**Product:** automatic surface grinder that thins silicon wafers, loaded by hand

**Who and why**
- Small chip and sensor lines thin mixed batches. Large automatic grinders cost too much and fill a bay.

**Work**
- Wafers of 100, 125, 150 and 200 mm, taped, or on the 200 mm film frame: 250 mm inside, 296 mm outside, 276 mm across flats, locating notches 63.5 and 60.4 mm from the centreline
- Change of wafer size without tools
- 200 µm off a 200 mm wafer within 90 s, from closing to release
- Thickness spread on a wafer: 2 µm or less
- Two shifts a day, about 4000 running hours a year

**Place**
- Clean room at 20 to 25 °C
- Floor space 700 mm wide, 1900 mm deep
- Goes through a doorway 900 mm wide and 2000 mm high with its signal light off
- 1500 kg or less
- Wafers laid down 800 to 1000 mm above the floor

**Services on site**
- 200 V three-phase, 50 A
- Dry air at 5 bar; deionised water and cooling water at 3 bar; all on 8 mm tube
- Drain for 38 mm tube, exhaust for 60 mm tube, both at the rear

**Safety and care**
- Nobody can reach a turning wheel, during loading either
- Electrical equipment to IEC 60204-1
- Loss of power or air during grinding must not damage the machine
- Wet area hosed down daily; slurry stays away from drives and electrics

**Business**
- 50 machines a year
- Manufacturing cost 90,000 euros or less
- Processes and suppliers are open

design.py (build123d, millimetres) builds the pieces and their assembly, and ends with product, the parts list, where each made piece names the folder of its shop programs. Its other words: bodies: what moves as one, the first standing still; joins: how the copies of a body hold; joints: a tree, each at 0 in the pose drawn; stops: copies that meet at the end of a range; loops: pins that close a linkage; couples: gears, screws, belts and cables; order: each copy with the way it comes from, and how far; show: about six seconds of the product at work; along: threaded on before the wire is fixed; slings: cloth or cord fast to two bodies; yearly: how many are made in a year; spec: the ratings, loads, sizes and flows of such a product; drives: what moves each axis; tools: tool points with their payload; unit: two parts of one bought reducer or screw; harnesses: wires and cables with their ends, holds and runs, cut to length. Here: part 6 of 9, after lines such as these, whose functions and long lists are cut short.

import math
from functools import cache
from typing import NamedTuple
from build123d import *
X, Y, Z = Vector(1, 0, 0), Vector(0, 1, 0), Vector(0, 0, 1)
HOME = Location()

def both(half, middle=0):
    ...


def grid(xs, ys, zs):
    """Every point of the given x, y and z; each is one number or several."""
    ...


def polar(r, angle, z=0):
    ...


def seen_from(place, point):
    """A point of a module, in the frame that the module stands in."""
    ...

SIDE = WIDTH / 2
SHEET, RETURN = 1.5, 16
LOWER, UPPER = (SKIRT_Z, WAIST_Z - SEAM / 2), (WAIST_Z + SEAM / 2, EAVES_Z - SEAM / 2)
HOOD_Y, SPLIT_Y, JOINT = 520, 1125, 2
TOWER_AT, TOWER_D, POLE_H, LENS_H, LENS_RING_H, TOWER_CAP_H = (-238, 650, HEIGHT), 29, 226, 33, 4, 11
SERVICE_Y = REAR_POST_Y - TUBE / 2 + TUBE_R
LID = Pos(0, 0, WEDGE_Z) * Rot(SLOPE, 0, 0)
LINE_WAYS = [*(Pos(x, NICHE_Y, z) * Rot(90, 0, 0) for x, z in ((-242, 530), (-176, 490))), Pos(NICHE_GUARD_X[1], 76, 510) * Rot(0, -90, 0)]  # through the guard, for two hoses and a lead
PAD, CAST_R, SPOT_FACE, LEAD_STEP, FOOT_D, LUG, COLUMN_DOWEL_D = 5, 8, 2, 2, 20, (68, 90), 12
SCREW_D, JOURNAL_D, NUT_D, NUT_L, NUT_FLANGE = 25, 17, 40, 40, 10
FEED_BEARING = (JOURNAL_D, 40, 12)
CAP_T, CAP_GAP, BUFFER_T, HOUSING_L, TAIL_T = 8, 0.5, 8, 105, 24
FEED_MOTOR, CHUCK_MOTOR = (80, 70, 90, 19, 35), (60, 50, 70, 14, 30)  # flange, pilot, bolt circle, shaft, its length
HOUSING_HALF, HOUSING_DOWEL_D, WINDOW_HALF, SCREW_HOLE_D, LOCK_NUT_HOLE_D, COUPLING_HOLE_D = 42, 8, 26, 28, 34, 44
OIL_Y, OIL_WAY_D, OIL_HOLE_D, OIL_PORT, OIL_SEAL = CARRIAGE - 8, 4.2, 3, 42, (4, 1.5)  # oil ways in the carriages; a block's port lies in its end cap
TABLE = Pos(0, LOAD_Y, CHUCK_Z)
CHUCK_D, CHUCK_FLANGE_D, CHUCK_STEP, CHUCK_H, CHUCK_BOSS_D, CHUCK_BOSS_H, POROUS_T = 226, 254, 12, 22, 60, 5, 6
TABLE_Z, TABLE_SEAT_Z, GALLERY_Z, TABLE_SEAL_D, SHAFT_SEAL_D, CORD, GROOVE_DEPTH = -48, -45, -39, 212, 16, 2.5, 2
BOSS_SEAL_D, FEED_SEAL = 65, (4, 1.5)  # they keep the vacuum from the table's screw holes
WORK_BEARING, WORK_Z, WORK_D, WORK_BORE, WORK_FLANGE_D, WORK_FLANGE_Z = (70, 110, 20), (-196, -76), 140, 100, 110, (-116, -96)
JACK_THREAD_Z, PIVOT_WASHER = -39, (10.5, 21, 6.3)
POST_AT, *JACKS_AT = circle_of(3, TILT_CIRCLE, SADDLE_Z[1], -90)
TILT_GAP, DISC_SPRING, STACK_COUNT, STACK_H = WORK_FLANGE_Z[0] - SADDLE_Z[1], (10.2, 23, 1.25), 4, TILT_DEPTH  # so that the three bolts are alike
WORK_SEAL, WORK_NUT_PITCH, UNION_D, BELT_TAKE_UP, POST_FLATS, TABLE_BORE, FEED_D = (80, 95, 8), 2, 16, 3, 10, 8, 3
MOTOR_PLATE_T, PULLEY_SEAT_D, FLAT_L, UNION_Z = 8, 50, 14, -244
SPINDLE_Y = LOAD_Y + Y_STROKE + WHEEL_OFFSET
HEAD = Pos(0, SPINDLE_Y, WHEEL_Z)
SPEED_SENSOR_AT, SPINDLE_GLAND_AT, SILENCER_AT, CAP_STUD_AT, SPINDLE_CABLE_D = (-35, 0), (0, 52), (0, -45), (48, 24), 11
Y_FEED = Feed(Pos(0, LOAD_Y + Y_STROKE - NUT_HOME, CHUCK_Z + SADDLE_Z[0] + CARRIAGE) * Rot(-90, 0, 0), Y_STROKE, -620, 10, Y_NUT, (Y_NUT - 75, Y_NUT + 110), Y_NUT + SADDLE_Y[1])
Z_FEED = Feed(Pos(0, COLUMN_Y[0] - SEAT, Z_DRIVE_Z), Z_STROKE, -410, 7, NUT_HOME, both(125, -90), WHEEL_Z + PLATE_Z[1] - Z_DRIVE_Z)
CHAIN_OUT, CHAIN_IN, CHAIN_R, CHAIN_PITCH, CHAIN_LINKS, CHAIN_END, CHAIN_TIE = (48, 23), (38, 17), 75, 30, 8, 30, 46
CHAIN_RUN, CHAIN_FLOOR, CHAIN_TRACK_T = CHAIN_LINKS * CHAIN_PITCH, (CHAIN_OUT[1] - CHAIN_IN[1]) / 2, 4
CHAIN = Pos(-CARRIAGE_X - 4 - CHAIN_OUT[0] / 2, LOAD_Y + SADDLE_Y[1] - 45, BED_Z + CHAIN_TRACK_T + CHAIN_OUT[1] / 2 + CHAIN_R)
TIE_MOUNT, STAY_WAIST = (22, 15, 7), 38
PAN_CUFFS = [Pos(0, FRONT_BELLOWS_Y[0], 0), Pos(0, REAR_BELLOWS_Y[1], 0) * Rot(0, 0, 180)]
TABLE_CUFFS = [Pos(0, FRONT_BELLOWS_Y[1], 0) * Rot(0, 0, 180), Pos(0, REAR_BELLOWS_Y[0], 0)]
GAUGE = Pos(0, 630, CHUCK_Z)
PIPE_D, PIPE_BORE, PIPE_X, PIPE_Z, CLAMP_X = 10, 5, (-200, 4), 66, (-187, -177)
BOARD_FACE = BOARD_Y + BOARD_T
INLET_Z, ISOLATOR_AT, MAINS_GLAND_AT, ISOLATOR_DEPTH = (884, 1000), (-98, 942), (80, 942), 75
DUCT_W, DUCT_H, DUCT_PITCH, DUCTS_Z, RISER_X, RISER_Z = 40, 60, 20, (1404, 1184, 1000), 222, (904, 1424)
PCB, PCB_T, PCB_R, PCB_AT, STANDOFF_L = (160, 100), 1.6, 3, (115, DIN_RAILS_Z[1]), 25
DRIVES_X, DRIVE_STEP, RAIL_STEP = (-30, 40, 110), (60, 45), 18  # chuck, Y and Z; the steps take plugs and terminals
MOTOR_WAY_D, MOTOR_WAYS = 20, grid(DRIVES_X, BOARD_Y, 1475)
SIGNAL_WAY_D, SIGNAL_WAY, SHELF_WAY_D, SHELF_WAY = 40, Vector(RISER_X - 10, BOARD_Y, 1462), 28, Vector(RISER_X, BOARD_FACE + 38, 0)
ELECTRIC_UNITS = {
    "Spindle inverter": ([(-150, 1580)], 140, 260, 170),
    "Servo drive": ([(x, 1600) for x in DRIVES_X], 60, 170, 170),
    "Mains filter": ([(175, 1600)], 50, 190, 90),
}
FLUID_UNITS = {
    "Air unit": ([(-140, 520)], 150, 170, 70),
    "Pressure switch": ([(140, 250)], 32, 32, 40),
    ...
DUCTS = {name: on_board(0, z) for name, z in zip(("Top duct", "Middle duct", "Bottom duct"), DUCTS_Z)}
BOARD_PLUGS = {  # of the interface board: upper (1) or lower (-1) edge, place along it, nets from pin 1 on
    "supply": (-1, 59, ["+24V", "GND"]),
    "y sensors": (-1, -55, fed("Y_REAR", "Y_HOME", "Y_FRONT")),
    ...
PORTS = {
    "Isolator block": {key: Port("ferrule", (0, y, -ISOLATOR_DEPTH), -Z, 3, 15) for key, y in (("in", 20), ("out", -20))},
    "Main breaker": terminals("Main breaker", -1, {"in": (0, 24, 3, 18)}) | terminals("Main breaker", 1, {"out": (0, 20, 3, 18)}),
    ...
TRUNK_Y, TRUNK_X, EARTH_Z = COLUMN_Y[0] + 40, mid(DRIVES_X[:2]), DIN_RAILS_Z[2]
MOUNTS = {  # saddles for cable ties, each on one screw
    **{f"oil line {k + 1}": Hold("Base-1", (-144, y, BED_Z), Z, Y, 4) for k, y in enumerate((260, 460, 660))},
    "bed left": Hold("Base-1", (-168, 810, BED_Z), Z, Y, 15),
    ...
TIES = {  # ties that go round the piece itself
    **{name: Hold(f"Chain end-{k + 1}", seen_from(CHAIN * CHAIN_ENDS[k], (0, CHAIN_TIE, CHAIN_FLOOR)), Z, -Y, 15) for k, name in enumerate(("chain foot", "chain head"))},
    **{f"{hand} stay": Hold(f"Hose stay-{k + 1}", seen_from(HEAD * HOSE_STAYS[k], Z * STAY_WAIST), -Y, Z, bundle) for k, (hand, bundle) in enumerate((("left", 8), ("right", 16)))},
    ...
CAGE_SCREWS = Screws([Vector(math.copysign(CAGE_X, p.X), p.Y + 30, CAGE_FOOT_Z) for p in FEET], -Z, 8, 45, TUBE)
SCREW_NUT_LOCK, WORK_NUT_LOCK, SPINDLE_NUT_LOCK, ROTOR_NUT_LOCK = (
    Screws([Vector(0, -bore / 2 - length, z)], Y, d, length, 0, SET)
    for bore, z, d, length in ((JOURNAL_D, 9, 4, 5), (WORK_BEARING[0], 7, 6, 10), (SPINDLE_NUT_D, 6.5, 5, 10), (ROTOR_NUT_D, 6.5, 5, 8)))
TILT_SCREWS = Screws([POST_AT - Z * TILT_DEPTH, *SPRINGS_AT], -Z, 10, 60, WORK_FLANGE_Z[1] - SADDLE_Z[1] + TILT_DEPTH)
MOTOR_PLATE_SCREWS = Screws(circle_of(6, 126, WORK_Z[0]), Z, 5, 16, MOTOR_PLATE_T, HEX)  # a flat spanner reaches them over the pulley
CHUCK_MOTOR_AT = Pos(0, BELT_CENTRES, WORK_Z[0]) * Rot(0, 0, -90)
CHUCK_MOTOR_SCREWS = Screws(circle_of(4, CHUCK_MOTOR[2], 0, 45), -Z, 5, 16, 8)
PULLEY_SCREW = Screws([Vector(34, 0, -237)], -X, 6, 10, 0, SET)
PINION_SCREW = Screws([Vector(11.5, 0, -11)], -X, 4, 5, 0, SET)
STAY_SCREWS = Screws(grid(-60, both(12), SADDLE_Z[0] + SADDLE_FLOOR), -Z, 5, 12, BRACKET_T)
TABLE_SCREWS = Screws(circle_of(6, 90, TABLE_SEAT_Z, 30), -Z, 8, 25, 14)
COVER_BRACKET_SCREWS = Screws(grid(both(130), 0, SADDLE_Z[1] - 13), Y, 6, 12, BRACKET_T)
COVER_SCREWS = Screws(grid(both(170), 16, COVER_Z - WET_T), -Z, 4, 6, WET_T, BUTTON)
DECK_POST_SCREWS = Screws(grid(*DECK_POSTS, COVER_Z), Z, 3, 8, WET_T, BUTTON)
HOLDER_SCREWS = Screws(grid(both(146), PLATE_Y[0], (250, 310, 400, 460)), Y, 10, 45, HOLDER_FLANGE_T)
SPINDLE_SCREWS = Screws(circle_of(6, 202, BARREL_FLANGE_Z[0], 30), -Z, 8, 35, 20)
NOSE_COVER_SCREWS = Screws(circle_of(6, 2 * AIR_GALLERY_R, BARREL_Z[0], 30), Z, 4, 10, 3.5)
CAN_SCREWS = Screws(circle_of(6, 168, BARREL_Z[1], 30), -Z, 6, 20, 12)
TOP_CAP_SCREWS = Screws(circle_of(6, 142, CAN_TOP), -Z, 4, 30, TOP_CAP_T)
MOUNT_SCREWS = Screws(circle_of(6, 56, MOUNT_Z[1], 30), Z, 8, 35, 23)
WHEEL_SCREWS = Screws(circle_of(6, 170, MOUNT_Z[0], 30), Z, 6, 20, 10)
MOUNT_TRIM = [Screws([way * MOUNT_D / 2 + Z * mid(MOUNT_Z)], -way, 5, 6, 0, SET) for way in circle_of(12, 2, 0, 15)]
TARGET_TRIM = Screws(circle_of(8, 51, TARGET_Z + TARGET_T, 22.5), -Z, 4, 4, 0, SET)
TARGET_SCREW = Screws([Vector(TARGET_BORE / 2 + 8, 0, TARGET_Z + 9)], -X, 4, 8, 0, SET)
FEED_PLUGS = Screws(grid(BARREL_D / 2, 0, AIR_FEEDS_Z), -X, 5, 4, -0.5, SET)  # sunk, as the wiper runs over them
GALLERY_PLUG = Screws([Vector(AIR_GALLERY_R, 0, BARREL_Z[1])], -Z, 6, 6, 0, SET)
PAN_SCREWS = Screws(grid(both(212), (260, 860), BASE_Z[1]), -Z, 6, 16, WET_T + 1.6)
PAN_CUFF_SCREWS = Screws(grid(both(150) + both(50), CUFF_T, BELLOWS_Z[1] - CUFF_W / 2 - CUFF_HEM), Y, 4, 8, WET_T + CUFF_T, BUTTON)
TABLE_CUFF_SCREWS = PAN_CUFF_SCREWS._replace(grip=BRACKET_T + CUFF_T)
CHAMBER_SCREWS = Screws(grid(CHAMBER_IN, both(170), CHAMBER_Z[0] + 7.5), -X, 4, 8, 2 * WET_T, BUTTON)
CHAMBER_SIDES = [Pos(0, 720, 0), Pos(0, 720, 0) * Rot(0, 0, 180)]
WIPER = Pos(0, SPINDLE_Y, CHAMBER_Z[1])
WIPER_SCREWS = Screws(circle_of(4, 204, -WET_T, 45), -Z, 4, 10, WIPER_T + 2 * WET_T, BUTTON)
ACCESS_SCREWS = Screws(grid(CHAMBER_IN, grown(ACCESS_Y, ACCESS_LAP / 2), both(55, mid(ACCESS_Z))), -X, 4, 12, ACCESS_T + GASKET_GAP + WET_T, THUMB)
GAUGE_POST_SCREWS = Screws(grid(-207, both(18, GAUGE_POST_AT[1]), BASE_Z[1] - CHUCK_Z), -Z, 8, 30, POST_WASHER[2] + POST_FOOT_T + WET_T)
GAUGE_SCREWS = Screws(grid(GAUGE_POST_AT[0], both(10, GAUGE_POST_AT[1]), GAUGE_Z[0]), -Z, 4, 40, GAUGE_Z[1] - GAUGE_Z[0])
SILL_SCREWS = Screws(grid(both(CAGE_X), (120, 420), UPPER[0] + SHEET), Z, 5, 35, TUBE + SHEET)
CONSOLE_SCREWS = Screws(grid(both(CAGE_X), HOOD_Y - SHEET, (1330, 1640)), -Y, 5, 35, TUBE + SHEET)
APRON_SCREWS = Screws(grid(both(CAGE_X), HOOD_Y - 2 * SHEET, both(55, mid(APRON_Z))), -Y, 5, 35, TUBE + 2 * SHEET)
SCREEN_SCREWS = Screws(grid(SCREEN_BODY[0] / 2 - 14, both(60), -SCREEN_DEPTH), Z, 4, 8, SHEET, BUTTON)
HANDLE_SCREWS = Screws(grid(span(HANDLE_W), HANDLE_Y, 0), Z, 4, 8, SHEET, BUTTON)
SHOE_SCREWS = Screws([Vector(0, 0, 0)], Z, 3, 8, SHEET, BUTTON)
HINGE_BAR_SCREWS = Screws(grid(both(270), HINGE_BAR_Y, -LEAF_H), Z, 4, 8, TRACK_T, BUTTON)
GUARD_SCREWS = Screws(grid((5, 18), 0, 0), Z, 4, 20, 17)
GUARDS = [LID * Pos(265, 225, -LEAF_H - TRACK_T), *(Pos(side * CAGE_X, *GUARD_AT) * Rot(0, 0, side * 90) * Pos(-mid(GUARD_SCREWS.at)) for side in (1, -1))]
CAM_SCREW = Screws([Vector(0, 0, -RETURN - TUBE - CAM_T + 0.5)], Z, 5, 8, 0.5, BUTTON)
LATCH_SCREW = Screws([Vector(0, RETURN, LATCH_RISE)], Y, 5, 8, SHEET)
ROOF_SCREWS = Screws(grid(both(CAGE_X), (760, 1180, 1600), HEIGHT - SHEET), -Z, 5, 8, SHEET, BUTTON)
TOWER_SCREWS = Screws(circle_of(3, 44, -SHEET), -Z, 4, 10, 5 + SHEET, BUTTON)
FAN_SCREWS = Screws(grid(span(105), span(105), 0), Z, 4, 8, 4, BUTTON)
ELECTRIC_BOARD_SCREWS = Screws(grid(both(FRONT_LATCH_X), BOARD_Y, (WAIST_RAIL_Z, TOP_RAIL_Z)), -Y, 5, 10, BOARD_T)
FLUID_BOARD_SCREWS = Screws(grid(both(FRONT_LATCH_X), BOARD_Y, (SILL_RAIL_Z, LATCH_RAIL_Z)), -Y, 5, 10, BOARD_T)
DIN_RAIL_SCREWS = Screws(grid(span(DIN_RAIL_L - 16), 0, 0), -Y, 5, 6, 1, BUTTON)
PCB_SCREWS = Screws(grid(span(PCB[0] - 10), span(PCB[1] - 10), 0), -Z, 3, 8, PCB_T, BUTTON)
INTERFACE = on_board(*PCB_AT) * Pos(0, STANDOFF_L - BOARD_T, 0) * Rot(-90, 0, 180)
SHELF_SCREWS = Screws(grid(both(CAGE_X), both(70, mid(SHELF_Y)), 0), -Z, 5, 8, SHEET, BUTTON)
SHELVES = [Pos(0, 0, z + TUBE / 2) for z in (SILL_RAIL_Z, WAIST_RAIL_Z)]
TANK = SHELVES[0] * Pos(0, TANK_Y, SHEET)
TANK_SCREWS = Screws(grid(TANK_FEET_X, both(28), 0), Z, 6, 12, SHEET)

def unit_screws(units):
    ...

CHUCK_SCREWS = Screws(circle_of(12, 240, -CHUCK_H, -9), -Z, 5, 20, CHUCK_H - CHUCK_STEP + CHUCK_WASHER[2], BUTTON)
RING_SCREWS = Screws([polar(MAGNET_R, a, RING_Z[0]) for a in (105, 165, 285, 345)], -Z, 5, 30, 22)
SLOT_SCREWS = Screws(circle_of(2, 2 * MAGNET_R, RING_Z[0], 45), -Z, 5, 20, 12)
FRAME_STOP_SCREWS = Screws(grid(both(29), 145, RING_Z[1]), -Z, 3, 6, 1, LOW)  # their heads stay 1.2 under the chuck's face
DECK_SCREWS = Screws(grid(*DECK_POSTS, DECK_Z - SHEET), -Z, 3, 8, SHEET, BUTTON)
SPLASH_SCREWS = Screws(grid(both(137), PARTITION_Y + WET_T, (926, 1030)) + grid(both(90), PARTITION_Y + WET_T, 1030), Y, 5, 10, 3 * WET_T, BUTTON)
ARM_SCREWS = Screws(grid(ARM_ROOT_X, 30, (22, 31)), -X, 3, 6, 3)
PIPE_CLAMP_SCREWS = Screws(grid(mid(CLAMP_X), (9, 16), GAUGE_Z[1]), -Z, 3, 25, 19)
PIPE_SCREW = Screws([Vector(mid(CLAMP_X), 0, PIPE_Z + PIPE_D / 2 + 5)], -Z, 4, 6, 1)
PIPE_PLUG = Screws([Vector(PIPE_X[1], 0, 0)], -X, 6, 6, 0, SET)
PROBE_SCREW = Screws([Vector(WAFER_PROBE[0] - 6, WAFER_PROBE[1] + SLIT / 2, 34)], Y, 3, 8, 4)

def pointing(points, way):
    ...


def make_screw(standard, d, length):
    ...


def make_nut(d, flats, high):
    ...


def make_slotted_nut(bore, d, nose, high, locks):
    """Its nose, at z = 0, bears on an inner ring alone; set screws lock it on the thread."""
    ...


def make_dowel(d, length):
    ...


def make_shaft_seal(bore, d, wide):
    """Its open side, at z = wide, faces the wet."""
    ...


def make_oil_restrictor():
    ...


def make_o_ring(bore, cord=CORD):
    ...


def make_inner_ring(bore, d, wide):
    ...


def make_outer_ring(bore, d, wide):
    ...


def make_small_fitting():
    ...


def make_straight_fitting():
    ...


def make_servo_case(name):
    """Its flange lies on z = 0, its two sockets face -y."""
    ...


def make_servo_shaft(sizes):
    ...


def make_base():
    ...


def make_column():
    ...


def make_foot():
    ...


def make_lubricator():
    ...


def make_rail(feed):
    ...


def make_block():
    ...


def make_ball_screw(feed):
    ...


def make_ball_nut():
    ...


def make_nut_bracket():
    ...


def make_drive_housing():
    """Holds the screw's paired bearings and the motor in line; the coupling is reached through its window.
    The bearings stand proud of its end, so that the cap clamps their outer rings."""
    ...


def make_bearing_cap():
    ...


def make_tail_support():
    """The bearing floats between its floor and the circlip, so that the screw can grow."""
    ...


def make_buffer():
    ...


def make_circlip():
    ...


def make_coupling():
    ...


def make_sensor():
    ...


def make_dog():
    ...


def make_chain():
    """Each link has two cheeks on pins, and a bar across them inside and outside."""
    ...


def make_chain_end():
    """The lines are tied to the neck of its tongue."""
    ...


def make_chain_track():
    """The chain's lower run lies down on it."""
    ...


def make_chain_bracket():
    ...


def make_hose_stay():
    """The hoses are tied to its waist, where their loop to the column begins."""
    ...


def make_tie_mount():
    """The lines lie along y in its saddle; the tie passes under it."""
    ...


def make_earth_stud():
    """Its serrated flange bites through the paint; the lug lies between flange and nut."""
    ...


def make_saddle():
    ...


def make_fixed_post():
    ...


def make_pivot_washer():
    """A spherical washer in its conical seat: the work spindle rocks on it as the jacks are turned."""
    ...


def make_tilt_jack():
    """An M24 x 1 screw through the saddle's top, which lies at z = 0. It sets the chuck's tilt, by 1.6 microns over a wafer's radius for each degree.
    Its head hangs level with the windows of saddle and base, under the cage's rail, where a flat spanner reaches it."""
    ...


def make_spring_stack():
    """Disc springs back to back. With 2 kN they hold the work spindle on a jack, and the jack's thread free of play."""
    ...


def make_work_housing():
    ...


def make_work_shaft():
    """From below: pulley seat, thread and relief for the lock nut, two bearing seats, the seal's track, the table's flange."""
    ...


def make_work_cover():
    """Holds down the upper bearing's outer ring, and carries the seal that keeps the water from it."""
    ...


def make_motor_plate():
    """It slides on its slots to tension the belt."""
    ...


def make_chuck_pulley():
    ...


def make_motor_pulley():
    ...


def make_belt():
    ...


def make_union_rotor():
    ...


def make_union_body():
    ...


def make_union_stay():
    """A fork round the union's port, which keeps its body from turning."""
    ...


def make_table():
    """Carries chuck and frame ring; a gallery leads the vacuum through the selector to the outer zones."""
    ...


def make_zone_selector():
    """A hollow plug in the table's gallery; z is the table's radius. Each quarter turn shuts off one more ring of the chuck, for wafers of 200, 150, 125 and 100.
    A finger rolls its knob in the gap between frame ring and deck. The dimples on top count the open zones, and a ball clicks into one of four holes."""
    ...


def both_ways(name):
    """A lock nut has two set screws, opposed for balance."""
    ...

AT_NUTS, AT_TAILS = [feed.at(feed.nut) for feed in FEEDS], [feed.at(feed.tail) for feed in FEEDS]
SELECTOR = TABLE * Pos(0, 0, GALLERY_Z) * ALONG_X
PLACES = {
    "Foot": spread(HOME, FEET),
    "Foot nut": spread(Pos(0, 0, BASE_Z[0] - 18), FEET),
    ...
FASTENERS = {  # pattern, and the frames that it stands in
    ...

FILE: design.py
    "Motor plate screw": (MOTOR_PLATE_SCREWS, [TABLE]),
    "Chuck motor screw": (CHUCK_MOTOR_SCREWS, [TABLE * CHUCK_MOTOR_AT]),
    "Pulley set screw": (PULLEY_SCREW, [TABLE]),
    "Pinion set screw": (PINION_SCREW, [TABLE * CHUCK_MOTOR_AT]),
    "Stay screw": (STAY_SCREWS, [TABLE]),
    "Table screw": (TABLE_SCREWS, [TABLE]),
    "Chuck screw": (CHUCK_SCREWS, [TABLE]),
    "Ring screw": (RING_SCREWS, [TABLE]),
    "Slot screw": (SLOT_SCREWS, [TABLE]),
    "Frame stop screw": (FRAME_STOP_SCREWS, [TABLE]),
    "Cover bracket screw": (COVER_BRACKET_SCREWS, PLACES["Cover bracket"]),
    "Cover screw": (COVER_SCREWS, PLACES["Cover bracket"]),
    "Deck post screw": (DECK_POST_SCREWS, [TABLE]),
    "Deck screw": (DECK_SCREWS, [TABLE]),
    "Holder screw": (HOLDER_SCREWS, [HEAD]),
    "Spindle screw": (SPINDLE_SCREWS, [HEAD]),
    "Spindle nut set screw": (SPINDLE_NUT_LOCK, both_ways("Spindle lock nut")),
    "Rotor nut set screw": (ROTOR_NUT_LOCK, both_ways("Rotor lock nut")),
    "Mount trim screw": (MOUNT_TRIM[0]._replace(grip=-0.5), [HEAD * Rot(0, 0, turn) for turn in range(0, 360, 90)]),
    "Target trim screw": (TARGET_TRIM._replace(at=TARGET_TRIM.at[::2]), [HEAD]),
    "Nose cover screw": (NOSE_COVER_SCREWS, [HEAD]),
    "Motor housing screw": (CAN_SCREWS, [HEAD]),
    "Top cap screw": (TOP_CAP_SCREWS, [HEAD]),
    "Mount screw": (MOUNT_SCREWS, [HEAD]),
    "Wheel screw": (WHEEL_SCREWS, [HEAD]),
    "Target set screw": (TARGET_SCREW, [HEAD]),
    "Feed plug": (FEED_PLUGS, [HEAD]),
    "Gallery plug": (GALLERY_PLUG, [HEAD]),
    "Pan screw": (PAN_SCREWS, [HOME]),
    "Pan cuff screw": (PAN_CUFF_SCREWS, PAN_CUFFS),
    "Table cuff screw": (TABLE_CUFF_SCREWS, TABLE_CUFFS),
    "Chamber screw": (CHAMBER_SCREWS, CHAMBER_SIDES),
    "Wiper screw": (WIPER_SCREWS, [WIPER]),
    "Access screw": (ACCESS_SCREWS, [HOME]),
    "Splash screw": (SPLASH_SCREWS, [HOME]),
    "Gauge post screw": (GAUGE_POST_SCREWS, [GAUGE]),
    "Gauge screw": (GAUGE_SCREWS, [GAUGE]),
    "Arm screw": (ARM_SCREWS, [GAUGE]),
    "Probe screw": (PROBE_SCREW, [GAUGE]),
    "Pipe clamp screw": (PIPE_CLAMP_SCREWS, [GAUGE]),
    "Pipe screw": (PIPE_SCREW, [GAUGE]),
    "Pipe plug": (PIPE_PLUG, [GAUGE * Pos(0, 0, PIPE_Z)]),
    "Cage screw": (CAGE_SCREWS, [HOME]),
    "Shelf screw": (SHELF_SCREWS, SHELVES),
    "Plate screw": (FLUID_BOARD_SCREWS._replace(at=FLUID_BOARD_SCREWS.at + ELECTRIC_BOARD_SCREWS.at), [HOME]),
    "DIN rail screw": (DIN_RAIL_SCREWS, PLACES["DIN rail"]),
    "Board screw": (PCB_SCREWS, [INTERFACE]),
    "Drive screw": (unit_screws(ELECTRIC_UNITS), [HOME]),
    "Utility screw": (unit_screws(FLUID_UNITS), [HOME]),
    "Sill screw": (SILL_SCREWS, [HOME]),
    "Handle screw": (HANDLE_SCREWS, [LID]),
    "Shoe screw": (SHOE_SCREWS, PLACES["Shoe"]),
    "Hinge bar screw": (HINGE_BAR_SCREWS, [LID]),
    "Guard screw": (GUARD_SCREWS, GUARDS),
    "Reservoir screw": (TANK_SCREWS, [TANK]),
    "Console screw": (CONSOLE_SCREWS, [HOME]),
    "Apron screw": (APRON_SCREWS, [HOME]),
    "Screen screw": (SCREEN_SCREWS, PLACES["Screen clamp"]),
    "Cam screw": (CAM_SCREW, PLACES["Lock cam"]),
    "Latch screw": (LATCH_SCREW, PLACES["Latch cup"]),
    "Roof screw": (ROOF_SCREWS, [HOME]),
    "Tower screw": (TOWER_SCREWS, [Pos(TOWER_AT)]),
    "Fan screw": (FAN_SCREWS, PLACES["Fan"]),
}
COMMON_SCREWS = {  # one article for several uses
    "Rail screw": ("Y rail screw", "Z rail screw"),
    "Cap screw M8x35": ("Housing screw", "Tail screw", "Spindle screw"),
    "Cap screw M6x20": ("Flange screw", "Motor housing screw"),
    "Cap screw M6x12": ("Lubricator screw", "Cover bracket screw", "Reservoir screw"),
    "Cap screw M5x35": ("Console screw", "Apron screw"),
    "Cap screw M5x16": ("Bearing cap screw", "Feed motor screw", "Work cover screw", "Chuck motor screw"),
    "Cap screw M5x12": ("Chain track screw", "Hose stay screw", "Stay screw"),
    "Cap screw M5x10": ("Chain bracket screw", "Plate screw"),
    "Button screw M5x8": ("Shelf screw", "Cam screw", "Roof screw"),
    "Button screw M5x6": ("DIN rail screw", "Drive screw", "Utility screw"),
    "Button screw M4x8": ("Dog screw", "Screen screw", "Fan screw"),
    "Stainless screw M4x8": ("Pan cuff screw", "Table cuff screw", "Chamber screw", "Handle screw", "Hinge bar screw"),
    "Stainless screw M3x8": ("Deck post screw", "Deck screw", "Shoe screw"),
}
ARTICLE = {use: name for name, uses in COMMON_SCREWS.items() for use in uses}
for name, (pattern, frames) in FASTENERS.items():
    heads = pointing([p - pattern.way * pattern.grip for p in pattern.at], -pattern.way)
    PLACES[name] = [frame * head for frame in frames for head in heads]


def placed(name, piece):
    return [place * piece for place in PLACES[name]]


def screwed(name):
    uses = COMMON_SCREWS.get(name, [name])
    pattern = FASTENERS[uses[0]][0]
    screw = make_screw(pattern.standard, pattern.d, pattern.length)
    return [copy for use in uses for copy in placed(use, screw)]


# Wiring and hoses. An end is named by its piece, its copy if there are several, and its port.


def port_of(name):
    """The copy, and its port in the machine's frame."""
    unit, key = name.split(":")
    piece, _, number = unit.partition("-")
    return f"{piece}-{number or 1}", PORTS[piece][key].on(PLACES[piece][int(number or 1) - 1])


def end(name):
    if name in FREE_ENDS:
        return FREE_ENDS[name]
    copy, port = port_of(name)
    more = {} if port.bend is None else {"exit": port.bend}
    if name.startswith("Interface board"):
        return {"board": copy, "ref": f"J{list(PORTS['Interface board']).index(name.split(':')[1]) + 1}", "keyed": MARKED, **more}
    more |= {"pitch": port.pitch} if port.pitch else {}
    return {"on": copy, "by": "fitting" if port.by.startswith("tube") else port.by, "at": port.mouth, "out": port.out, "row": port.row, "keyed": MARKED, **more}


def tied(hold, to, lift=0):
    return {"tie": to, "at": Vector(hold.at) + hold.up * (lift + hold.bundle / 2), "along": hold.along}


def glanded(name):
    place = PLACES[name][0]
    return {"by": f"{name}-1", "at": seen_from(place, Z * 8), "along": seen_from(place, Z) - place.position}


MARKED, DUCT_Y = "a numbered sleeve on the lead", BOARD_FACE + 42
GUARD_CORNER = Vector(SIDE - 14, HOOD_Y - SHEET - 2.5, UPPER[0] + SHEET + 2.5)  # where the lead of the lid's switch turns up, behind the splash plate
FITTING = {  # what is connected while spindle and lubricator are on the bench, and the plugs that go on after their leads are threaded
    "Winding:leads": {"after": "Winding-1"},
    "Winding:thermistor": {"after": "Winding-1"},
    "Earth stud-3:ring": {"after": "Earth stud-3"},
    "Air elbow:mouth": {"after": "Air elbow-1"},
    "Air elbow:branch": {"after": "Air elbow-1"},
    "Pump fitting-2:mouth": {"after": "Pump fitting-2"},
    "Lubricator:socket": {"fitted_in_place": True},
    "Gauge amplifier:gauge": {"fitted_in_place": True},
}
HOLDS = {
    **{name: tied(hold, f"Tie mount-{k + 1}", TIE_MOUNT[2] - 1) for k, (name, hold) in enumerate(MOUNTS.items())},
    **{name: tied(hold, hold.on) for name, hold in TIES.items()},
    **{name.lower(): glanded(name) for name in ("Mains gland", "Spindle gland", "Chamber gland")},
    "sill": {"by": "tape", "on": "Sill-1", "at": GUARD_CORNER - Y * 110, "along": Y},
    **{name: {"by": "tape", "on": "Right console side-1", "at": GUARD_CORNER + Z * z, "along": Z} for name, z in (("console foot", 210), ("console waist", 340), ("console side", 470))},
    **{name: {"at": Vector(RISER_X + x, SHELF_WAY.Y, z), "along": Z} for name, x, z in (("riser head", 0, 1360), ("riser foot 1", -6, 940), ("riser foot 2", 6, 940))},
}
FREE_ENDS = {
    "supply": {"by": "open", "at": seen_from(PLACES["Mains gland"][0], Z * 70), "out": -Y},
    "supply jacket": {"by": "strip", "at": seen_from(PLACES["Mains gland"][0], Z * -35), "along": -Y},
    "spindle jacket": {"by": "strip", "at": seen_from(PLACES["Spindle gland"][0], Z * -65), "along": -Z, "body": "z axis"},
}
DUCT_WAYS = {  # into the ducts, for ends that don't face one
    "Isolator block:out": grid(ISOLATOR_AT[0], DUCT_Y - 12, (ISOLATOR_AT[1] + 20, DUCTS_Z[2])),
    "Servo drive-1:mains": [*grid((DRIVES_X[0], -70), BOARD_FACE + 130, 1722), *grid(-70, (BOARD_FACE + 130, DUCT_Y), 1500), Vector(-70, DUCT_Y, DUCTS_Z[0])],
    "Servo drive-3:control": [*grid((DRIVES_X[2], 145), BOARD_FACE + 68, 1722), *grid(145, (BOARD_FACE + 68, DUCT_Y - 12), 1500), Vector(145, DUCT_Y - 12, DUCTS_Z[0])],
    "Spindle inverter:control": [*grid((-110, -70), BOARD_FACE + 68, 1748), *grid(-70, (BOARD_FACE + 68, DUCT_Y - 14), 1530), Vector(-70, DUCT_Y - 14, DUCTS_Z[0])],
    "fans": grid(TRUNK_X, BOARD_FACE + 20, (1660, DUCTS_Z[0])),
    **dict.fromkeys(("riser head", "riser foot 1", "riser foot 2"), []),
}


def into_duct(name):
    """From an end to the middle of the duct that it faces; one that stands further out first goes back along that duct's wall."""
    if name in DUCT_WAYS:
        return DUCT_WAYS[name]
    port = port_of(name)[1]
    (x, y, z), way = port.mouth, port.out.Z
    level = min((level for level in DUCTS_Z if (level - z) * way > 0), key=lambda level: abs(level - z))
    return (grid(x, (y, DUCT_Y), level - way * 33) if y > DUCT_Y + 1 else []) + [Vector(x, min(y, DUCT_Y), level)]


def ducted(a, b, riser=RISER_X):
    """Dressed along one cross duct, or by a riser from one to another. A duct that takes most of the way is named."""
    first, last = into_duct(a), into_duct(b)[::-1]
    turns = [] if first and first[-1].Z == last[0].Z else [Vector(riser, p.Y, p.Z) for p in first[-1:] + last[:1]]
    way = [HOLDS[a]["at"] if a in HOLDS else port_of(a)[1].mouth, *first, *turns, *last, port_of(b)[1].mouth]
    stretches = [((q - p).length, (p + q) / 2) for p, q in zip(way, way[1:])]
    longest, middle = max(stretches, key=lambda stretch: stretch[0])
    ducts = [f"{name}-1" for name, z in zip(DUCTS, DUCTS_Z) if z == middle.Z] + [f"Riser duct-{k + 1}" for k, x in enumerate(both(RISER_X)) if abs(x - middle.X) < DUCT_W / 2]
    return laid(a, 0, *way[1:-1], b, dressed=True) | {"in": duct for duct in ducts if 2 * longest > sum(length for length, _ in stretches)}


def laid(*via, **more):
    """A run; where no length stands between two holds, it goes straight."""
    stops = [via[0]]
    for before, stop in zip(via, via[1:]):
        if isinstance(before, str) and isinstance(stop, str):
            stops.append(math.ceil((HOLDS[stop]["at"] - HOLDS[before]["at"]).length))
        stops.append(stop)
    return {"via": stops, **more}


def wires(a, b, size, nets, first=1):
    """nets: (name, colour, amps), in the order of the pins; at b these begin with the first."""
    return [[net, f"{a}.{k + 1}", f"{b}.{k + first}", f"{size} mm2 {colour}", amps] for k, (net, colour, amps) in enumerate(nets)]


def cable(a, b, kind, nets, first=1):
    return {"kind": kind, "from": a, "to": b, "cores": [[net, str(k + 1), str(k + first), colour, amps] for k, (net, colour, amps) in enumerate(nets)]}


def cores(nets, amps=0.05):
    """Coloured to DIN 47100."""
    return [(net, colour, amps) for net, colour in zip(nets, ("white", "brown", "green", "yellow", "grey", "pink", "blue", "red"))]


def to_board(a, plug, size=0.25, amps=0.05, share=(0, 1)):
    """The cable of a field device; share: it is the k-th of so many in that plug."""
    nets = BOARD_PLUGS[plug][2]
    count = len(nets) // share[1]
    return cable(a, f"Interface board:{plug}", f"{count}x{size} cable", cores(nets[share[0] * count:][:count], amps), share[0] * count + 1)


def hose(a, b, d=8):
    return {"kind": {4: "PU hose 4x2.5", 8: "PU hose 8x5"}[d], "d": d, "from": a, "to": b}


def harness(name, after, runs, singles=(), cables=()):
    stops = [stop for run in runs for stop in run["via"] if isinstance(stop, str)]
    return {"name": name, "after": after, "runs": runs, "wires": list(singles), "cables": list(cables),
            "ends": {stop: end(stop) | FITTING.get(stop, {}) for stop in stops if stop not in HOLDS}, "holds": {stop: HOLDS[stop] for stop in stops if stop in HOLDS}}


def phases(stage, amps=35, poles=(1, 2, 3)):
    """The mains behind so many devices."""
    return [(f"{stage}L{pole}", "black", amps) for pole in poles]


def control(nets, amps):
    return [(net, "white" if net == "GND" else "blue", amps) for net in nets]


def motor_leads(motor, amps):
    return [(f"{motor} {phase}", colour, amps) for phase, colour in zip("UVW", ("brown", "black", "grey"))]


def servo_cables(motor, drive, amps, brake=()):
    case, unit, nets = f"{motor} motor case", f"Servo drive-{drive}", motor_leads(motor, amps) + EARTH + list(brake)
    return [cable(f"{case}:power", f"{unit}:motor", f"{len(nets)}x0.75 screened robot cable", nets),
            cable(f"{case}:encoder", f"{unit}:encoder", "6x0.14 screened robot cable", cores([f"{motor} {net}" for net in ("5V", "0V", "data+", "data-", "clock+", "clock-")]))]


def channels(circuit, start=0, end=1):
    """Both channels of a safety circuit, from one of its points to another."""
    return [f"{circuit} {channel}{k}" for channel in "AB" for k in (start, end)]

def link(name, a, b, size, nets, riser=RISER_X):
    return harness(name, ON_BENCH, [ducted(a, b, riser)], wires(a, b, size, nets))


def daisy_chain(name, source, plugs, lengths, size, nets, riser):
    loops = [laid(a, length, b) for a, length, b in zip(plugs, lengths, plugs[1:])]
    return harness(name, ON_BENCH, [ducted(source, plugs[0], riser), *loops], [wire for a, b in zip([source, *plugs], plugs) for wire in wires(a, b, size, nets)])


def patch_lead(name, a, length, b):
    return harness(name, ON_BENCH, [laid(a, length, b)], cables=[{"kind": "Cat6", "d": 5, "from": a, "to": b}])


def plumbed(name, d, a, *via):
    return harness(name, FITTED_OUT, [laid(a, *via)], cables=[hose(a, via[-1], d)])


def earthed(name, a, *via):
    return harness(name, FITTED_OUT, [laid(a, 0, *via, dressed=True)], wires(a, via[-1], 10, EARTH))


ON_BENCH, FITTED_OUT, EARTH = "Board screw-4", "@roof", [("PE", "green-yellow", 0)]
RESET, THERMISTOR = ["reset feed", "reset"], [("thermistor+", "white", 0.01), ("thermistor-", "blue", 0.01)]
THROUGH_SHELF, RIBBON_Y = SHELF_WAY + Z * UPPER[0], INTERFACE.position.Y + 14
CABINET = [
    harness("Supply", FITTED_OUT, [
        laid("supply", 62, "mains gland", 43, "supply jacket"),
        laid("supply jacket", 0, (MAINS_GLAND_AT[0], 1530, MAINS_GLAND_AT[1] - 5), (ISOLATOR_AT[0], 1530, ISOLATOR_AT[1] - 20), "Isolator block:in", dressed=True),
        laid("supply jacket", 0, *grid((MAINS_GLAND_AT[0], -135), 1510, EARTH_Z), "Earth terminals:mains", dressed=True)],
        wires("supply jacket", "Isolator block:in", 10, phases(0)) + wires("Earth terminals:mains", "supply jacket", 10, EARTH, 4),
        [cable("supply", "supply jacket", "4x10 cable", phases(0) + EARTH)]),
    harness("Isolator", FITTED_OUT, [ducted("Isolator block:out", "Main breaker:in", -RISER_X)], wires("Isolator block:out", "Main breaker:in", 16, phases(1))),
    link("Filter line", "Main breaker:out", "Mains filter:line", 16, phases(2)),
    link("Filter load", "Mains filter:load", "Contactor-1:top", 16, phases(3)),
    link("Contactor link", "Contactor-1:bottom", "Contactor-2:bottom", 16, phases(4, 33)),
    link("Inverter mains", "Contactor-2:top", "Spindle inverter:mains", 16, phases(5, 24)),
    link("Control tap", "Contactor-1:tap", "Branch breaker-1:in", 10, phases(3, 2, (1, 2))),
    link("Servo tap", "Contactor-2:tap", "Branch breaker-2:in", 10, phases(5, 9, (2, 3))),
    link("Control mains", "Branch breaker-1:out", "Power supply:mains", 1.5, phases(6, 2, (1, 2))),
    daisy_chain("Servo mains", "Branch breaker-2:out", [f"Servo drive-{k}:mains" for k in (1, 2, 3)], (110, 110), 1.5, phases(7, 9, (2, 3)), -RISER_X),
    link("Filter earth", "Earth terminals:filter", "Mains filter:earth", 10, EARTH, -RISER_X),
    link("Inverter earth", "Earth terminals:inverter", "Spindle inverter:earth", 10, EARTH, -RISER_X),
    link("Supply earth", "Earth terminals:supply", "Power supply:earth", 1.5, EARTH, -RISER_X),
    *[link(f"Servo earth {k}", f"Earth terminals:drive {k}", f"Servo drive-{k}:earth", 2.5, EARTH, -RISER_X) for k in (1, 2, 3)],
    earthed("Cage earth", "Earth terminals:cage", (-155, SERVICE_Y - 7, EARTH_Z), "Earth stud-1:ring"),
    earthed("Column earth", "Earth terminals:column", *grid((-175, -265), 1505, EARTH_Z), (-265, 1400, EARTH_Z), (-182, 1350, EARTH_Z), "Earth stud-2:ring"),
    link("24 V", "Power supply:out", "Terminal strip:supply", 1.5, control(["+24V", "GND"], 6.8)),
    link("Controller supply", "Terminal strip:controller", "Controller:supply", 0.75, control(["+24V", "GND"], 0.6)),
    link("Board supply", "Terminal strip:board", "Interface board:supply", 0.75, control(["+24V", "GND"], 2.8)),
    link("Stop inputs", "Terminal strip:safety", "Safety controller:inputs", 0.75, control(["+24V", "GND"], 2.5) + control(channels("stop"), 0.05)),
    link("Guard inputs", "Terminal strip:guards", "Safety controller:guards", 0.5, control(channels("lid") + channels("doors", end=2), 0.05)),
    link("Guard locks", "Safety controller:locks", "Terminal strip:locks", 0.5, control(["lid release", "door release"], 0.3) + control(RESET, 0.05)),
    link("Spindle stop", "Safety controller:spindle", "Spindle inverter:control", 0.5,
         control(["+24V", "GND"], 0.3) + control(["quick stop", "spindle off A", "spindle off B", "standstill A", "standstill B"], 0.05)),
    *[link(f"Contactor coil {k}", f"Safety controller:coil {k}", f"Contactor-{k}:coil", 0.75, control([f"coil {k}", "GND", f"feedback {k}", f"feedback {k + 1}"], 0.25)) for k in (1, 2)],
    link("Safety monitor", "Safety controller:monitor", "Interface board:monitor", 0.25, control(BOARD_PLUGS["monitor"][2], 0.01)),
    daisy_chain("Torque off", "Safety controller:drives", [f"Servo drive-{k}:control" for k in (3, 2, 1)], (110, 110), 0.5,
                control(["+24V", "GND"], 1.3) + control(["torque off A", "torque off B"], 0.05), RISER_X),
    patch_lead("Bus 1", "Controller:bus", 348, "Spindle inverter:bus in"),
    patch_lead("Bus 2", "Spindle inverter:bus out", 135, "Servo drive-1:bus in"),
    *[patch_lead(f"Bus {k + 2}", f"Servo drive-{k}:bus out", 135, f"Servo drive-{k + 1}:bus in") for k in (1, 2)],
    harness("Ribbon", ON_BENCH, [laid("Controller:board", 0, (-27, RIBBON_Y, PCB_AT[1]), "Interface board:controller", dressed=True)],
            cables=[{"kind": "ribbon 34-way", "from": "Controller:board", "to": "Interface board:controller"}]),
]
FIELD = [
    harness("Table", FITTED_OUT, [
        laid("Chuck motor case:power", 345, (-58, 430, 665), (-120, 500, 645), "chain head"),
        laid("Chuck motor case:encoder", 325, (-58, 430, 690), (-120, 490, 655), "chain head"),
        laid("Vacuum fitting:mouth", 455, (-110, 295, 605), (-54, 410, 650), (-120, 502, 642), "chain head"),
        laid("Oil fitting-1:mouth", 185, (-150, 480, 585), "chain head"),
        laid("chain head", round(2 * CHAIN_TIE + math.pi * CHAIN_R + CHAIN_RUN), "chain foot", chain=True),
        laid("Pump fitting-2:mouth", 140, LINE_WAYS[1].position, "oil line 1", "oil line 2", "oil line 3", 85, (-168, 690, 481), "chain foot"),
        laid("chain foot", 152, "bed left", 765, (-120, 975, 535), (TRUNK_X, 1375, 695), "heel", 240, "back 1", "back 2", cover="ties"),
        laid("bed left", 825, (-140, 975, 535), (-145, 1370, 700), (-195, 1435, 690), "vacuum drop", 450, (-228, 1500, 440), (-140, 1560, 400), "Vacuum valve:chuck"),
        laid("Y motor case:power", 645, (10, 1000, 660), (TRUNK_X, 1375, 700), "heel"),
        laid("Y motor case:encoder", 620, (-5, 1010, 650), (TRUNK_X, 1375, 700), "heel"),
        *[laid("back 2", length, MOTOR_WAYS[k], f"Servo drive-{k + 1}:{port}") for k in (0, 1) for port, length in (("motor", 365), ("encoder", 355))]],
        cables=[*servo_cables("Chuck", 1, 2.6), *servo_cables("Y", 2, 4.1), hose("Vacuum fitting:mouth", "Vacuum valve:chuck"), hose("Pump fitting-2:mouth", "Oil fitting-1:mouth", 4)]),
    harness("Z motor", FITTED_OUT, [
        laid("Z motor case:power", 215, "crown", 405, MOTOR_WAYS[2], "Servo drive-3:motor"),
        laid("Z motor case:encoder", 230, "crown", 380, MOTOR_WAYS[2], "Servo drive-3:encoder")],
        cables=servo_cables("Z", 3, 4.1, [("brake+", "red", 0.4), ("brake-", "blue", 0.4)])),
    harness("Spindle", FITTED_OUT, [
        laid("Winding:leads", 51, "spindle jacket"),
        laid("Winding:thermistor", 60, "spindle jacket"),
        laid("spindle jacket", 0, *grid((0, 24), SPINDLE_Y + SPINDLE_GLAND_AT[1], 1485), (24, 826, 1544), "Earth stud-3:ring", dressed=True),
        laid("spindle jacket", 73, "spindle gland", 525, (-95, 975, 1730), "spindle loop", 215, "left shoulder", 445, (-268, 1425, 1440), (-235, 1545, 1395), "Spindle inverter:motor"),
        laid("Speed sensor:lead", 545, (-110, 950, 1730), "spindle loop"),
        laid("left shoulder", 375, (-262, 1425, 1455), (-235, 1525, 1425), "Spindle inverter:sensor")],
        wires("Winding:leads", "spindle jacket", 2.5, motor_leads("Spindle", 15)) + wires("Earth stud-3:ring", "spindle jacket", 2.5, EARTH, 4)
        + wires("Winding:thermistor", "spindle jacket", 0.5, THERMISTOR, 5),
        [cable("spindle jacket", "Spindle inverter:motor", "6x2.5 screened robot cable",
               motor_leads("Spindle", 15) + EARTH + [(net, f"{colour} 0.5 mm2", amps) for net, colour, amps in THERMISTOR]) | {"d": SPINDLE_CABLE_D},
         cable("Speed sensor:lead", "Spindle inverter:sensor", "3x0.25 robot cable", cores(["sensor+", "sensor-", "speed"]))]),
    harness("Bed", FITTED_OUT, [
        laid("Lubricator:socket", 265, LINE_WAYS[2].position, "bed front", 260, "bed right 1", 200, (198, 250, 482), "bed right 2", "bed right 3", 275, (198, 680, 482), "bed right 4"),
        laid("bed right 4", 730, (148, 975, 530), (148, 1375, 695), "heel right", 220, (180, 1425, 825), THROUGH_SHELF - X * 6, "riser foot 1", cover="ties"),
        laid("Position sensor-1:signal", 135, "bed right 4"),
        laid("Position sensor-2:signal", 185, (200, 700, 486), "bed right 4"),
        laid("Position sensor-3:signal", 150, "bed right 2"),
        *[ducted("riser foot 1", f"Interface board:{plug}") for plug in ("y sensors", "lubricator")]],
        cables=[*[to_board(f"Position sensor-{k + 1}:signal", "y sensors", 0.14, share=(k, 3)) for k in range(3)], to_board("Lubricator:socket", "lubricator", amps=0.4)]),
    harness("Utilities", FITTED_OUT, [
        laid("utilities 1", "utilities 2", 330, THROUGH_SHELF + X * 6, "riser foot 2", cover="ties"),
        laid("Leak sensor:lead", 300, seen_from(SHELVES[0], SHELF_WAY), "utilities 1"),
        laid("Pressure switch:signal", 95, "utilities 1"),
        laid("Water valves:coils", 300, "utilities 2"),
        laid("Flow switch:signal", 180, "utilities 2"),
        laid("Valve island:coils", 95, "utilities 2"),
        laid("Vacuum valve:coil", 475, (60, 1500, 440), (215, 1480, 470), "utilities 2"),
        laid("Drain valve:coil", 285, (150, 1500, 215), "utilities 1"),
        laid("Coolant valve:coil", 385, (100, 1515, 610), (215, 1490, 560), "utilities 2"),
        *[ducted("riser foot 2", f"Interface board:{plug}") for plug in ("switches", "air valves", "water valves", "line valves")]],
        cables=[*[to_board(switch, "switches", 0.14, share=(k, 3)) for k, switch in enumerate(("Pressure switch:signal", "Flow switch:signal", "Leak sensor:lead"))],
                *[to_board(f"{line} valve:coil", "line valves", amps=0.13, share=(k, 3)) for k, line in enumerate(("Vacuum", "Drain", "Coolant"))],
                to_board("Valve island:coils", "air valves", amps=0.3), to_board("Water valves:coils", "water valves", amps=0.8)]),
    harness("Console", FITTED_OUT, [
        laid("left post 3", 240, (-243, 556, 1735), "left brow", "right brow", 240, (255, 620, 1735), "door rail 1", "door rail 2", 275, (234, 1065, 1724), "door post",
             240, "right shoulder 2", 258, SIGNAL_WAY, SHELF_WAY + Z * 1410, "riser head", cover="ties"),
        laid("right post 3", "right post 4", 255, (243, 590, 1735), "door rail 1", cover="ties"),
        laid("Stop switch:terminals", 285, "left post 3"),
        laid("Vacuum display:lead", 200, "left post 3"),
        laid("Guard switch-3:lead", 160, (-228, 610, 1700), (-232, 570, 1745), "left brow"),
        laid("Tower pole:socket", 165, (-238, 620, 1712), (-234, 572, 1748), "left brow"),
        laid("Guard switch-1:lead", 215, "sill"),
        laid("sill", 0, GUARD_CORNER, "console foot", dressed=True),
        laid("console foot", "console waist", "console side", 232, (246, 506, 1470), "right post 3"),
        laid("Key switch-1:terminals", 325, "right post 3"),
        laid("Key switch-2:reset", 300, "right post 3"),
        laid("Key switch-2:terminals", 280, "right post 3"),
        laid("Lamp:terminals", 295, "right post 3"),
        laid("Touch screen:supply", 305, "right post 3"),
        laid("Touch screen:data", 335, "right post 3"),
        laid("Guard switch-2:lead", 200, (228, 620, 1700), "door rail 1"),
        laid("Position sensor-4:signal", 135, (204, TRUNK_Y, 1452), "right shoulder 1", "right shoulder 2"),
        laid("Position sensor-5:signal", 150, (204, TRUNK_Y, 1425), "right shoulder 1"),
        laid("Position sensor-6:signal", 230, (204, TRUNK_Y, 1380), "right shoulder 1"),
        *[ducted("riser head", f"Interface board:{plug}") for plug in ("z sensors", "vacuum", "controls", "tower")],
        *[ducted("riser head", f"Terminal strip:{row}") for row in ("screen", "stop", "lid guard", "right guard", "left guard", "reset")],
        ducted("riser head", "Controller:screen")],
        cables=[cable("Stop switch:terminals", "Terminal strip:stop", "4x0.25 cable", cores(channels("stop"))),
                cable("Guard switch-1:lead", "Terminal strip:lid guard", "6x0.14 cable", cores(channels("lid") + ["lid release", "GND"], 0.15)),
                *[cable(f"Guard switch-{k + 2}:lead", f"Terminal strip:{door} guard", "6x0.14 cable", cores(channels("doors", k, k + 1) + ["door release", "GND"], 0.15))
                  for k, door in enumerate(("right", "left"))],
                cable("Key switch-2:reset", "Terminal strip:reset", "2x0.25 cable", cores(RESET)),
                cable("Touch screen:supply", "Terminal strip:screen", "2x0.5 cable", cores(["+24V", "GND"], 0.8)),
                cable("Touch screen:data", "Controller:screen", "4x0.25 screened cable", cores(["send+", "send-", "receive+", "receive-"])),
                *[to_board(f"{unit}:terminals", "controls", share=(k, 3)) for k, unit in enumerate(("Key switch-1", "Key switch-2", "Lamp"))],
                to_board("Vacuum display:lead", "vacuum"), to_board("Tower pole:socket", "tower", amps=0.15),
                *[to_board(f"Position sensor-{k + 4}:signal", "z sensors", 0.14, share=(k, 3)) for k in range(3)]]),
    harness("Fans", FITTED_OUT, [*[laid(f"Fan-{k}:leads", 310, (x, 1620, 1735), (TRUNK_X, 1500, 1762), "fans") for k, x in ((1, -15), (2, 20))], ducted("fans", "Interface board:fans")],
            [wire for k in (1, 2) for wire in wires(f"Fan-{k}:leads", "Interface board:fans", 0.25, [("+24VF", "red", 0.2), ("GND", "black", 0.2)], 2 * k - 1)]),
    harness("Left trunk", FITTED_OUT, [
        laid("Spindle elbow-3:mouth", 250, "left stay", 395, (-125, 965, 1700), "left trunk 1", "left trunk 2", "left trunk 3", 265, "left flank"),
        laid("left flank", 485, (-160, 1405, 825), (-158, 1590, 760), "left drop", cover="ties"),
        laid("left drop", 285, "Coolant valve:outlet"),
        laid("Oil fitting-2:mouth", 290, (-148, 1020, 1680), "left trunk 1"),
        laid("Pump fitting-1:mouth", 285, LINE_WAYS[0].position, (-248, 235, 580), "latch rail 1", "latch rail 2", "latch rail 3", 450, (-249, 1050, 740), (-248, TRUNK_Y, 830), "left trunk 3"),
        laid("Pipe elbow:mouth", 320, "chamber gland", 340, (-215, 1120, 895), "left flank"),
        *[laid(f"Gauge throttle-{k}:mouth", 280, "chamber gland") for k in (1, 2)],
        laid("Gauge boot:lead", 265, "chamber gland", 415, (-240, 1150, 1030), "upper rail", 410, (-262, 1480, 1050), (-225, 1640, 1040), "Gauge amplifier:gauge"),
        laid("left flank", 160, "left jamb", 160, "left waist 1", "left waist 2", "left waist 3", 185, "left post 1", 280, (-254, 556, 1130), "left post 2", 245, "Vacuum display:port"),
        laid("left drop", 385, "Valve island:wafer"),
        laid("left drop", 410, "Valve island:rim"),
        laid("left drop", 540, "Water valves:gauge"),
        laid("left drop", 455, "Vacuum valve:display")],
        cables=[hose("Coolant valve:outlet", "Spindle elbow-3:mouth"), hose("Pump fitting-1:mouth", "Oil fitting-2:mouth", 4), hose("Water valves:gauge", "Pipe elbow:mouth"),
                hose("Valve island:wafer", "Gauge throttle-1:mouth", 4), hose("Valve island:rim", "Gauge throttle-2:mouth", 4), hose("Vacuum valve:display", "Vacuum display:port", 4),
                cable("Gauge boot:lead", "Gauge amplifier:gauge", "8x0.14 screened robot cable", cores([f"{probe} {net}" for probe in ("wafer", "rim") for net in ("drive+", "drive-", "sense+", "sense-")]))]),
    harness("Right trunk", FITTED_OUT, [
        laid("Air elbow:mouth", 325, (98, 805, 1420), "right stay", 390, (127, 965, 1700), "right trunk 1", "right trunk 2", "right trunk 3", 300, "right flank"),
        laid("right flank", 475, (193, 1560, 800), "right drop", cover="ties"),
        laid("Spindle elbow-2:mouth", 160, "right stay"),
        laid("Air elbow:branch", 330, (100, 792, 1420), "right stay"),
        laid("right drop", 485, (170, 1530, 380), "Pressure switch:inlet"),
        laid("right flank", 180, "right jamb", 160, "right waist 1", "right waist 2", "right waist 3", 180,
             "right post 1", 285, (252, 562, 1140), "right post 2", 235, "Flowmeter-1:inlet"),
        laid("right post 2", 225, "Flowmeter-2:inlet"),
        laid("right drop", 335, "Reservoir fitting:mouth"),
        laid("right drop", 290, "Flow switch:inlet"),
        laid("right drop", 390, "Water valves:wheel"),
        laid("right drop", 390, "Water valves:nozzle")],
        cables=[hose("Reservoir fitting:mouth", "Air elbow:mouth"), hose("Air elbow:branch", "Pressure switch:inlet", 4), hose("Spindle elbow-2:mouth", "Flow switch:inlet"),
                hose("Water valves:wheel", "Flowmeter-1:inlet"), hose("Water valves:nozzle", "Flowmeter-2:inlet")]),
    plumbed("Air supply", 8, "Service union-1:mouth", 290, "Air unit:inlet"),
    plumbed("Air to the valves", 8, "Air unit:outlet", 207, "Valve island:inlet"),
    plumbed("Bearing air", 8, "Valve island:bearing", 250, "Check valve:mouth"),
    plumbed("Ejector air", 8, "Valve island:ejector", 210, "Vacuum ejector:inlet"),
    plumbed("Blow-off air", 8, "Valve island:blow", 345, "Check valve-3:mouth"),
    plumbed("Purge air", 4, "Valve island:purge", 475, "Separator:purge"),
    plumbed("Wet vacuum", 8, "Vacuum valve:separator", 180, "Separator:inlet"),
    plumbed("Vacuum", 8, "Separator:ejector", 205, "Check valve-2:mouth"),
    plumbed("Separator drain", 8, "Separator:drain", 99, "Drain valve:inlet"),
    plumbed("Waste water", 8, "Drain valve:outlet", 740, (185, 1505, 260), (165, 1570, 420), (80, 1590, 700), "Service union-5:mouth"),
    plumbed("Water supply", 8, "Service union-2:mouth", 550, "Water valves:inlet"),
    plumbed("Chuck flush", 8, "Water valves:flush", 132, "Check valve-4:mouth"),
    plumbed("Wheel water", 8, "Flowmeter-1:outlet", 505, (50, 680, 1730), "Water fitting:mouth"),
    plumbed("Nozzle water", 8, "Flowmeter-2:outlet", 620, "Nozzle union:mouth"),
    plumbed("Coolant supply", 8, "Service union-3:mouth", 290, "Coolant valve:inlet"),
    plumbed("Coolant return", 8, "Flow switch:outlet", 420, "Service union-4:mouth"),
    harness("Leak water", "Spindle elbow-1", [laid("Leak fitting:mouth", 355, seen_from(HEAD, polar(102, 215, 500)), "Spindle elbow-1:mouth")], cables=[hose("Leak fitting:mouth", "Spindle elbow-1:mouth")]),
]


def gates(name):
    """Where dressed runs cross the walls of a cross duct: (x, the wall's side)."""
    paths = [[port_of(stop)[1].mouth if isinstance(stop, str) else stop for stop in run["via"] if isinstance(stop, Vector) or isinstance(stop, str) and ":" in stop]
             for loom in CABINET + FIELD for run in loom["runs"] if "dressed" in run]
    walls = {side: DUCTS[name].position.Z + side * DUCT_W / 2 for side in (-1, 1)}
    return sorted({(round(a.X), side) for path in paths for a, b in zip(path, path[1:]) for side, z in walls.items() if (a.Z - z) * (b.Z - z) < 0})


if __name__ == "__main__":
    assembly = Compound(children=[
        HOME * make_base(),  # Base-1
        HOME * make_column(),  # Column-1
        *placed("Foot", make_foot()),  # Foot
        *placed("Foot nut", make_nut(20, 30, 18)),  # Foot nut
        *placed("Column dowel", make_dowel(COLUMN_DOWEL_D, 40)),  # Column dowel
        *placed("Lubricator", make_lubricator()),  # Lubricator

        *placed("Y rail", make_rail(Y_FEED)),  # Y rail
        *placed("Z rail", make_rail(Z_FEED)),  # Z rail
        *placed("Y block", make_block()),  # Y block
        *placed("Z block", make_block()),  # Z block
        Y_FEED.place * make_ball_screw(Y_FEED),  # Y ball screw-1
        Z_FEED.place * make_ball_screw(Z_FEED),  # Z ball screw-1
        AT_NUTS[0] * make_ball_nut(),  # Y ball nut-1
        AT_NUTS[1] * make_ball_nut(),  # Z ball nut-1
        *placed("Y motor case", make_servo_case("Y motor case")),  # Y motor case
        *placed("Z motor case", make_servo_case("Z motor case")),  # Z motor case
        Y_FEED.at(HOUSING_L) * make_servo_shaft(FEED_MOTOR),  # Y motor shaft-1
        Z_FEED.at(HOUSING_L) * make_servo_shaft(FEED_MOTOR),  # Z motor shaft-1
        *placed("Drive housing", make_drive_housing()),  # Drive housing
        *placed("Bearing cap", make_bearing_cap()),  # Bearing cap
        *placed("Coupling", make_coupling()),  # Coupling
        *placed("Screw lock nut", make_slotted_nut(JOURNAL_D, 28, 23, 13, SCREW_NUT_LOCK)),  # Screw lock nut
        *placed("Thrust bearing inner", make_inner_ring(*FEED_BEARING)),  # Thrust bearing inner
        *placed("Thrust bearing outer", make_outer_ring(*FEED_BEARING)),  # Thrust bearing outer
        *placed("Tail bearing inner", make_inner_ring(*FEED_BEARING)),  # Tail bearing inner
        *placed("Tail bearing outer", make_outer_ring(*FEED_BEARING)),  # Tail bearing outer
        *placed("Tail support", make_tail_support()),  # Tail support
        *placed("Circlip", make_circlip()),  # Circlip
        *placed("Buffer", make_buffer()),  # Buffer
        *placed("Nut bracket", make_nut_bracket()),  # Nut bracket
        *placed("Dog", make_dog()),  # Dog
        *placed("Position sensor", make_sensor()),  # Position sensor
        *placed("Housing dowel", make_dowel(HOUSING_DOWEL_D, 30)),  # Housing dowel
        *placed("Oil seal", make_o_ring(*OIL_SEAL)),  # Oil seal
        *placed("Oil restrictor", make_oil_restrictor()),  # Oil restrictor
        *placed("Oil fitting", make_small_fitting()),  # Oil fitting
        *placed("Pump fitting", make_small_fitting()),  # Pump fitting
        CHAIN * make_chain(),  # Energy chain-1
        *placed("Chain end", make_chain_end()),  # Chain end
        CHAIN * make_chain_track(),  # Chain track-1
        CHAIN * make_chain_bracket(),  # Chain bracket-1
        *placed("Hose stay", make_hose_stay()),  # Hose stay
        *placed("Tie mount", make_tie_mount()),  # Tie mount
        *placed("Earth stud", make_earth_stud()),  # Earth stud

        TABLE * make_saddle(),  # Saddle-1
        TABLE * Pos(TILT_SCREWS.at[0]) * make_fixed_post(),  # Fixed post-1
        TABLE * Pos(POST_AT + Z * (TILT_GAP - PIVOT_WASHER[2])) * make_pivot_washer(),  # Pivot washer-1
        *placed("Tilt jack", make_tilt_jack()),  # Tilt jack
        *placed("Spring stack", make_spring_stack()),  # Spring stack
        TABLE * make_work_housing(),  # Work housing-1
        TABLE * make_work_shaft(),  # Work shaft-1
        TABLE * make_work_cover(),  # Work cover-1
        TABLE * Pos(0, 0, WORK_Z[1] + 2) * make_shaft_seal(*WORK_SEAL),  # Work seal-1
        *placed("Work bearing inner", make_inner_ring(*WORK_BEARING)),  # Work bearing inner
        *placed("Work bearing outer", make_outer_ring(*WORK_BEARING)),  # Work bearing outer
        *placed("Work lock nut", make_slotted_nut(WORK_BEARING[0], 92, 82, 12, WORK_NUT_LOCK)),  # Work lock nut
        TABLE * make_motor_plate(),  # Motor plate-1
        *placed("Chuck motor case", make_servo_case("Chuck motor case")),  # Chuck motor case
        TABLE * CHUCK_MOTOR_AT * make_servo_shaft(CHUCK_MOTOR),  # Chuck motor shaft-1
        TABLE * CHUCK_MOTOR_AT * make_motor_pulley(),  # Motor pulley-1
        TABLE * make_chuck_pulley(),  # Chuck pulley-1
        TABLE * make_belt(),  # Belt-1
        TABLE * Pos(0, 0, UNION_Z) * make_union_rotor(),  # Union rotor-1
        TABLE * Pos(0, 0, UNION_Z) * make_union_body(),  # Union body-1
        *placed("Vacuum fitting", make_straight_fitting()),  # Vacuum fitting
        TABLE * make_union_stay(),  # Union stay-1
        TABLE * make_table(),  # Table-1
        TABLE * Pos(0, 0, TABLE_SEAT_Z - 0.3 * CORD) * make_o_ring(SHAFT_SEAL_D),  # Shaft seal-1
        TABLE * Pos(0, 0, -CHUCK_H - 0.3 * CORD) * make_o_ring(TABLE_SEAL_D),  # Table seal-1
        TABLE * Pos(0, 0, -CHUCK_H - 0.3 * CORD) * make_o_ring(BOSS_SEAL_D),  # Boss seal-1
        *placed("Feed seal", make_o_ring(*FEED_SEAL)),  # Feed seal
        SELECTOR * make_zone_selector(),  # Zone selector-1
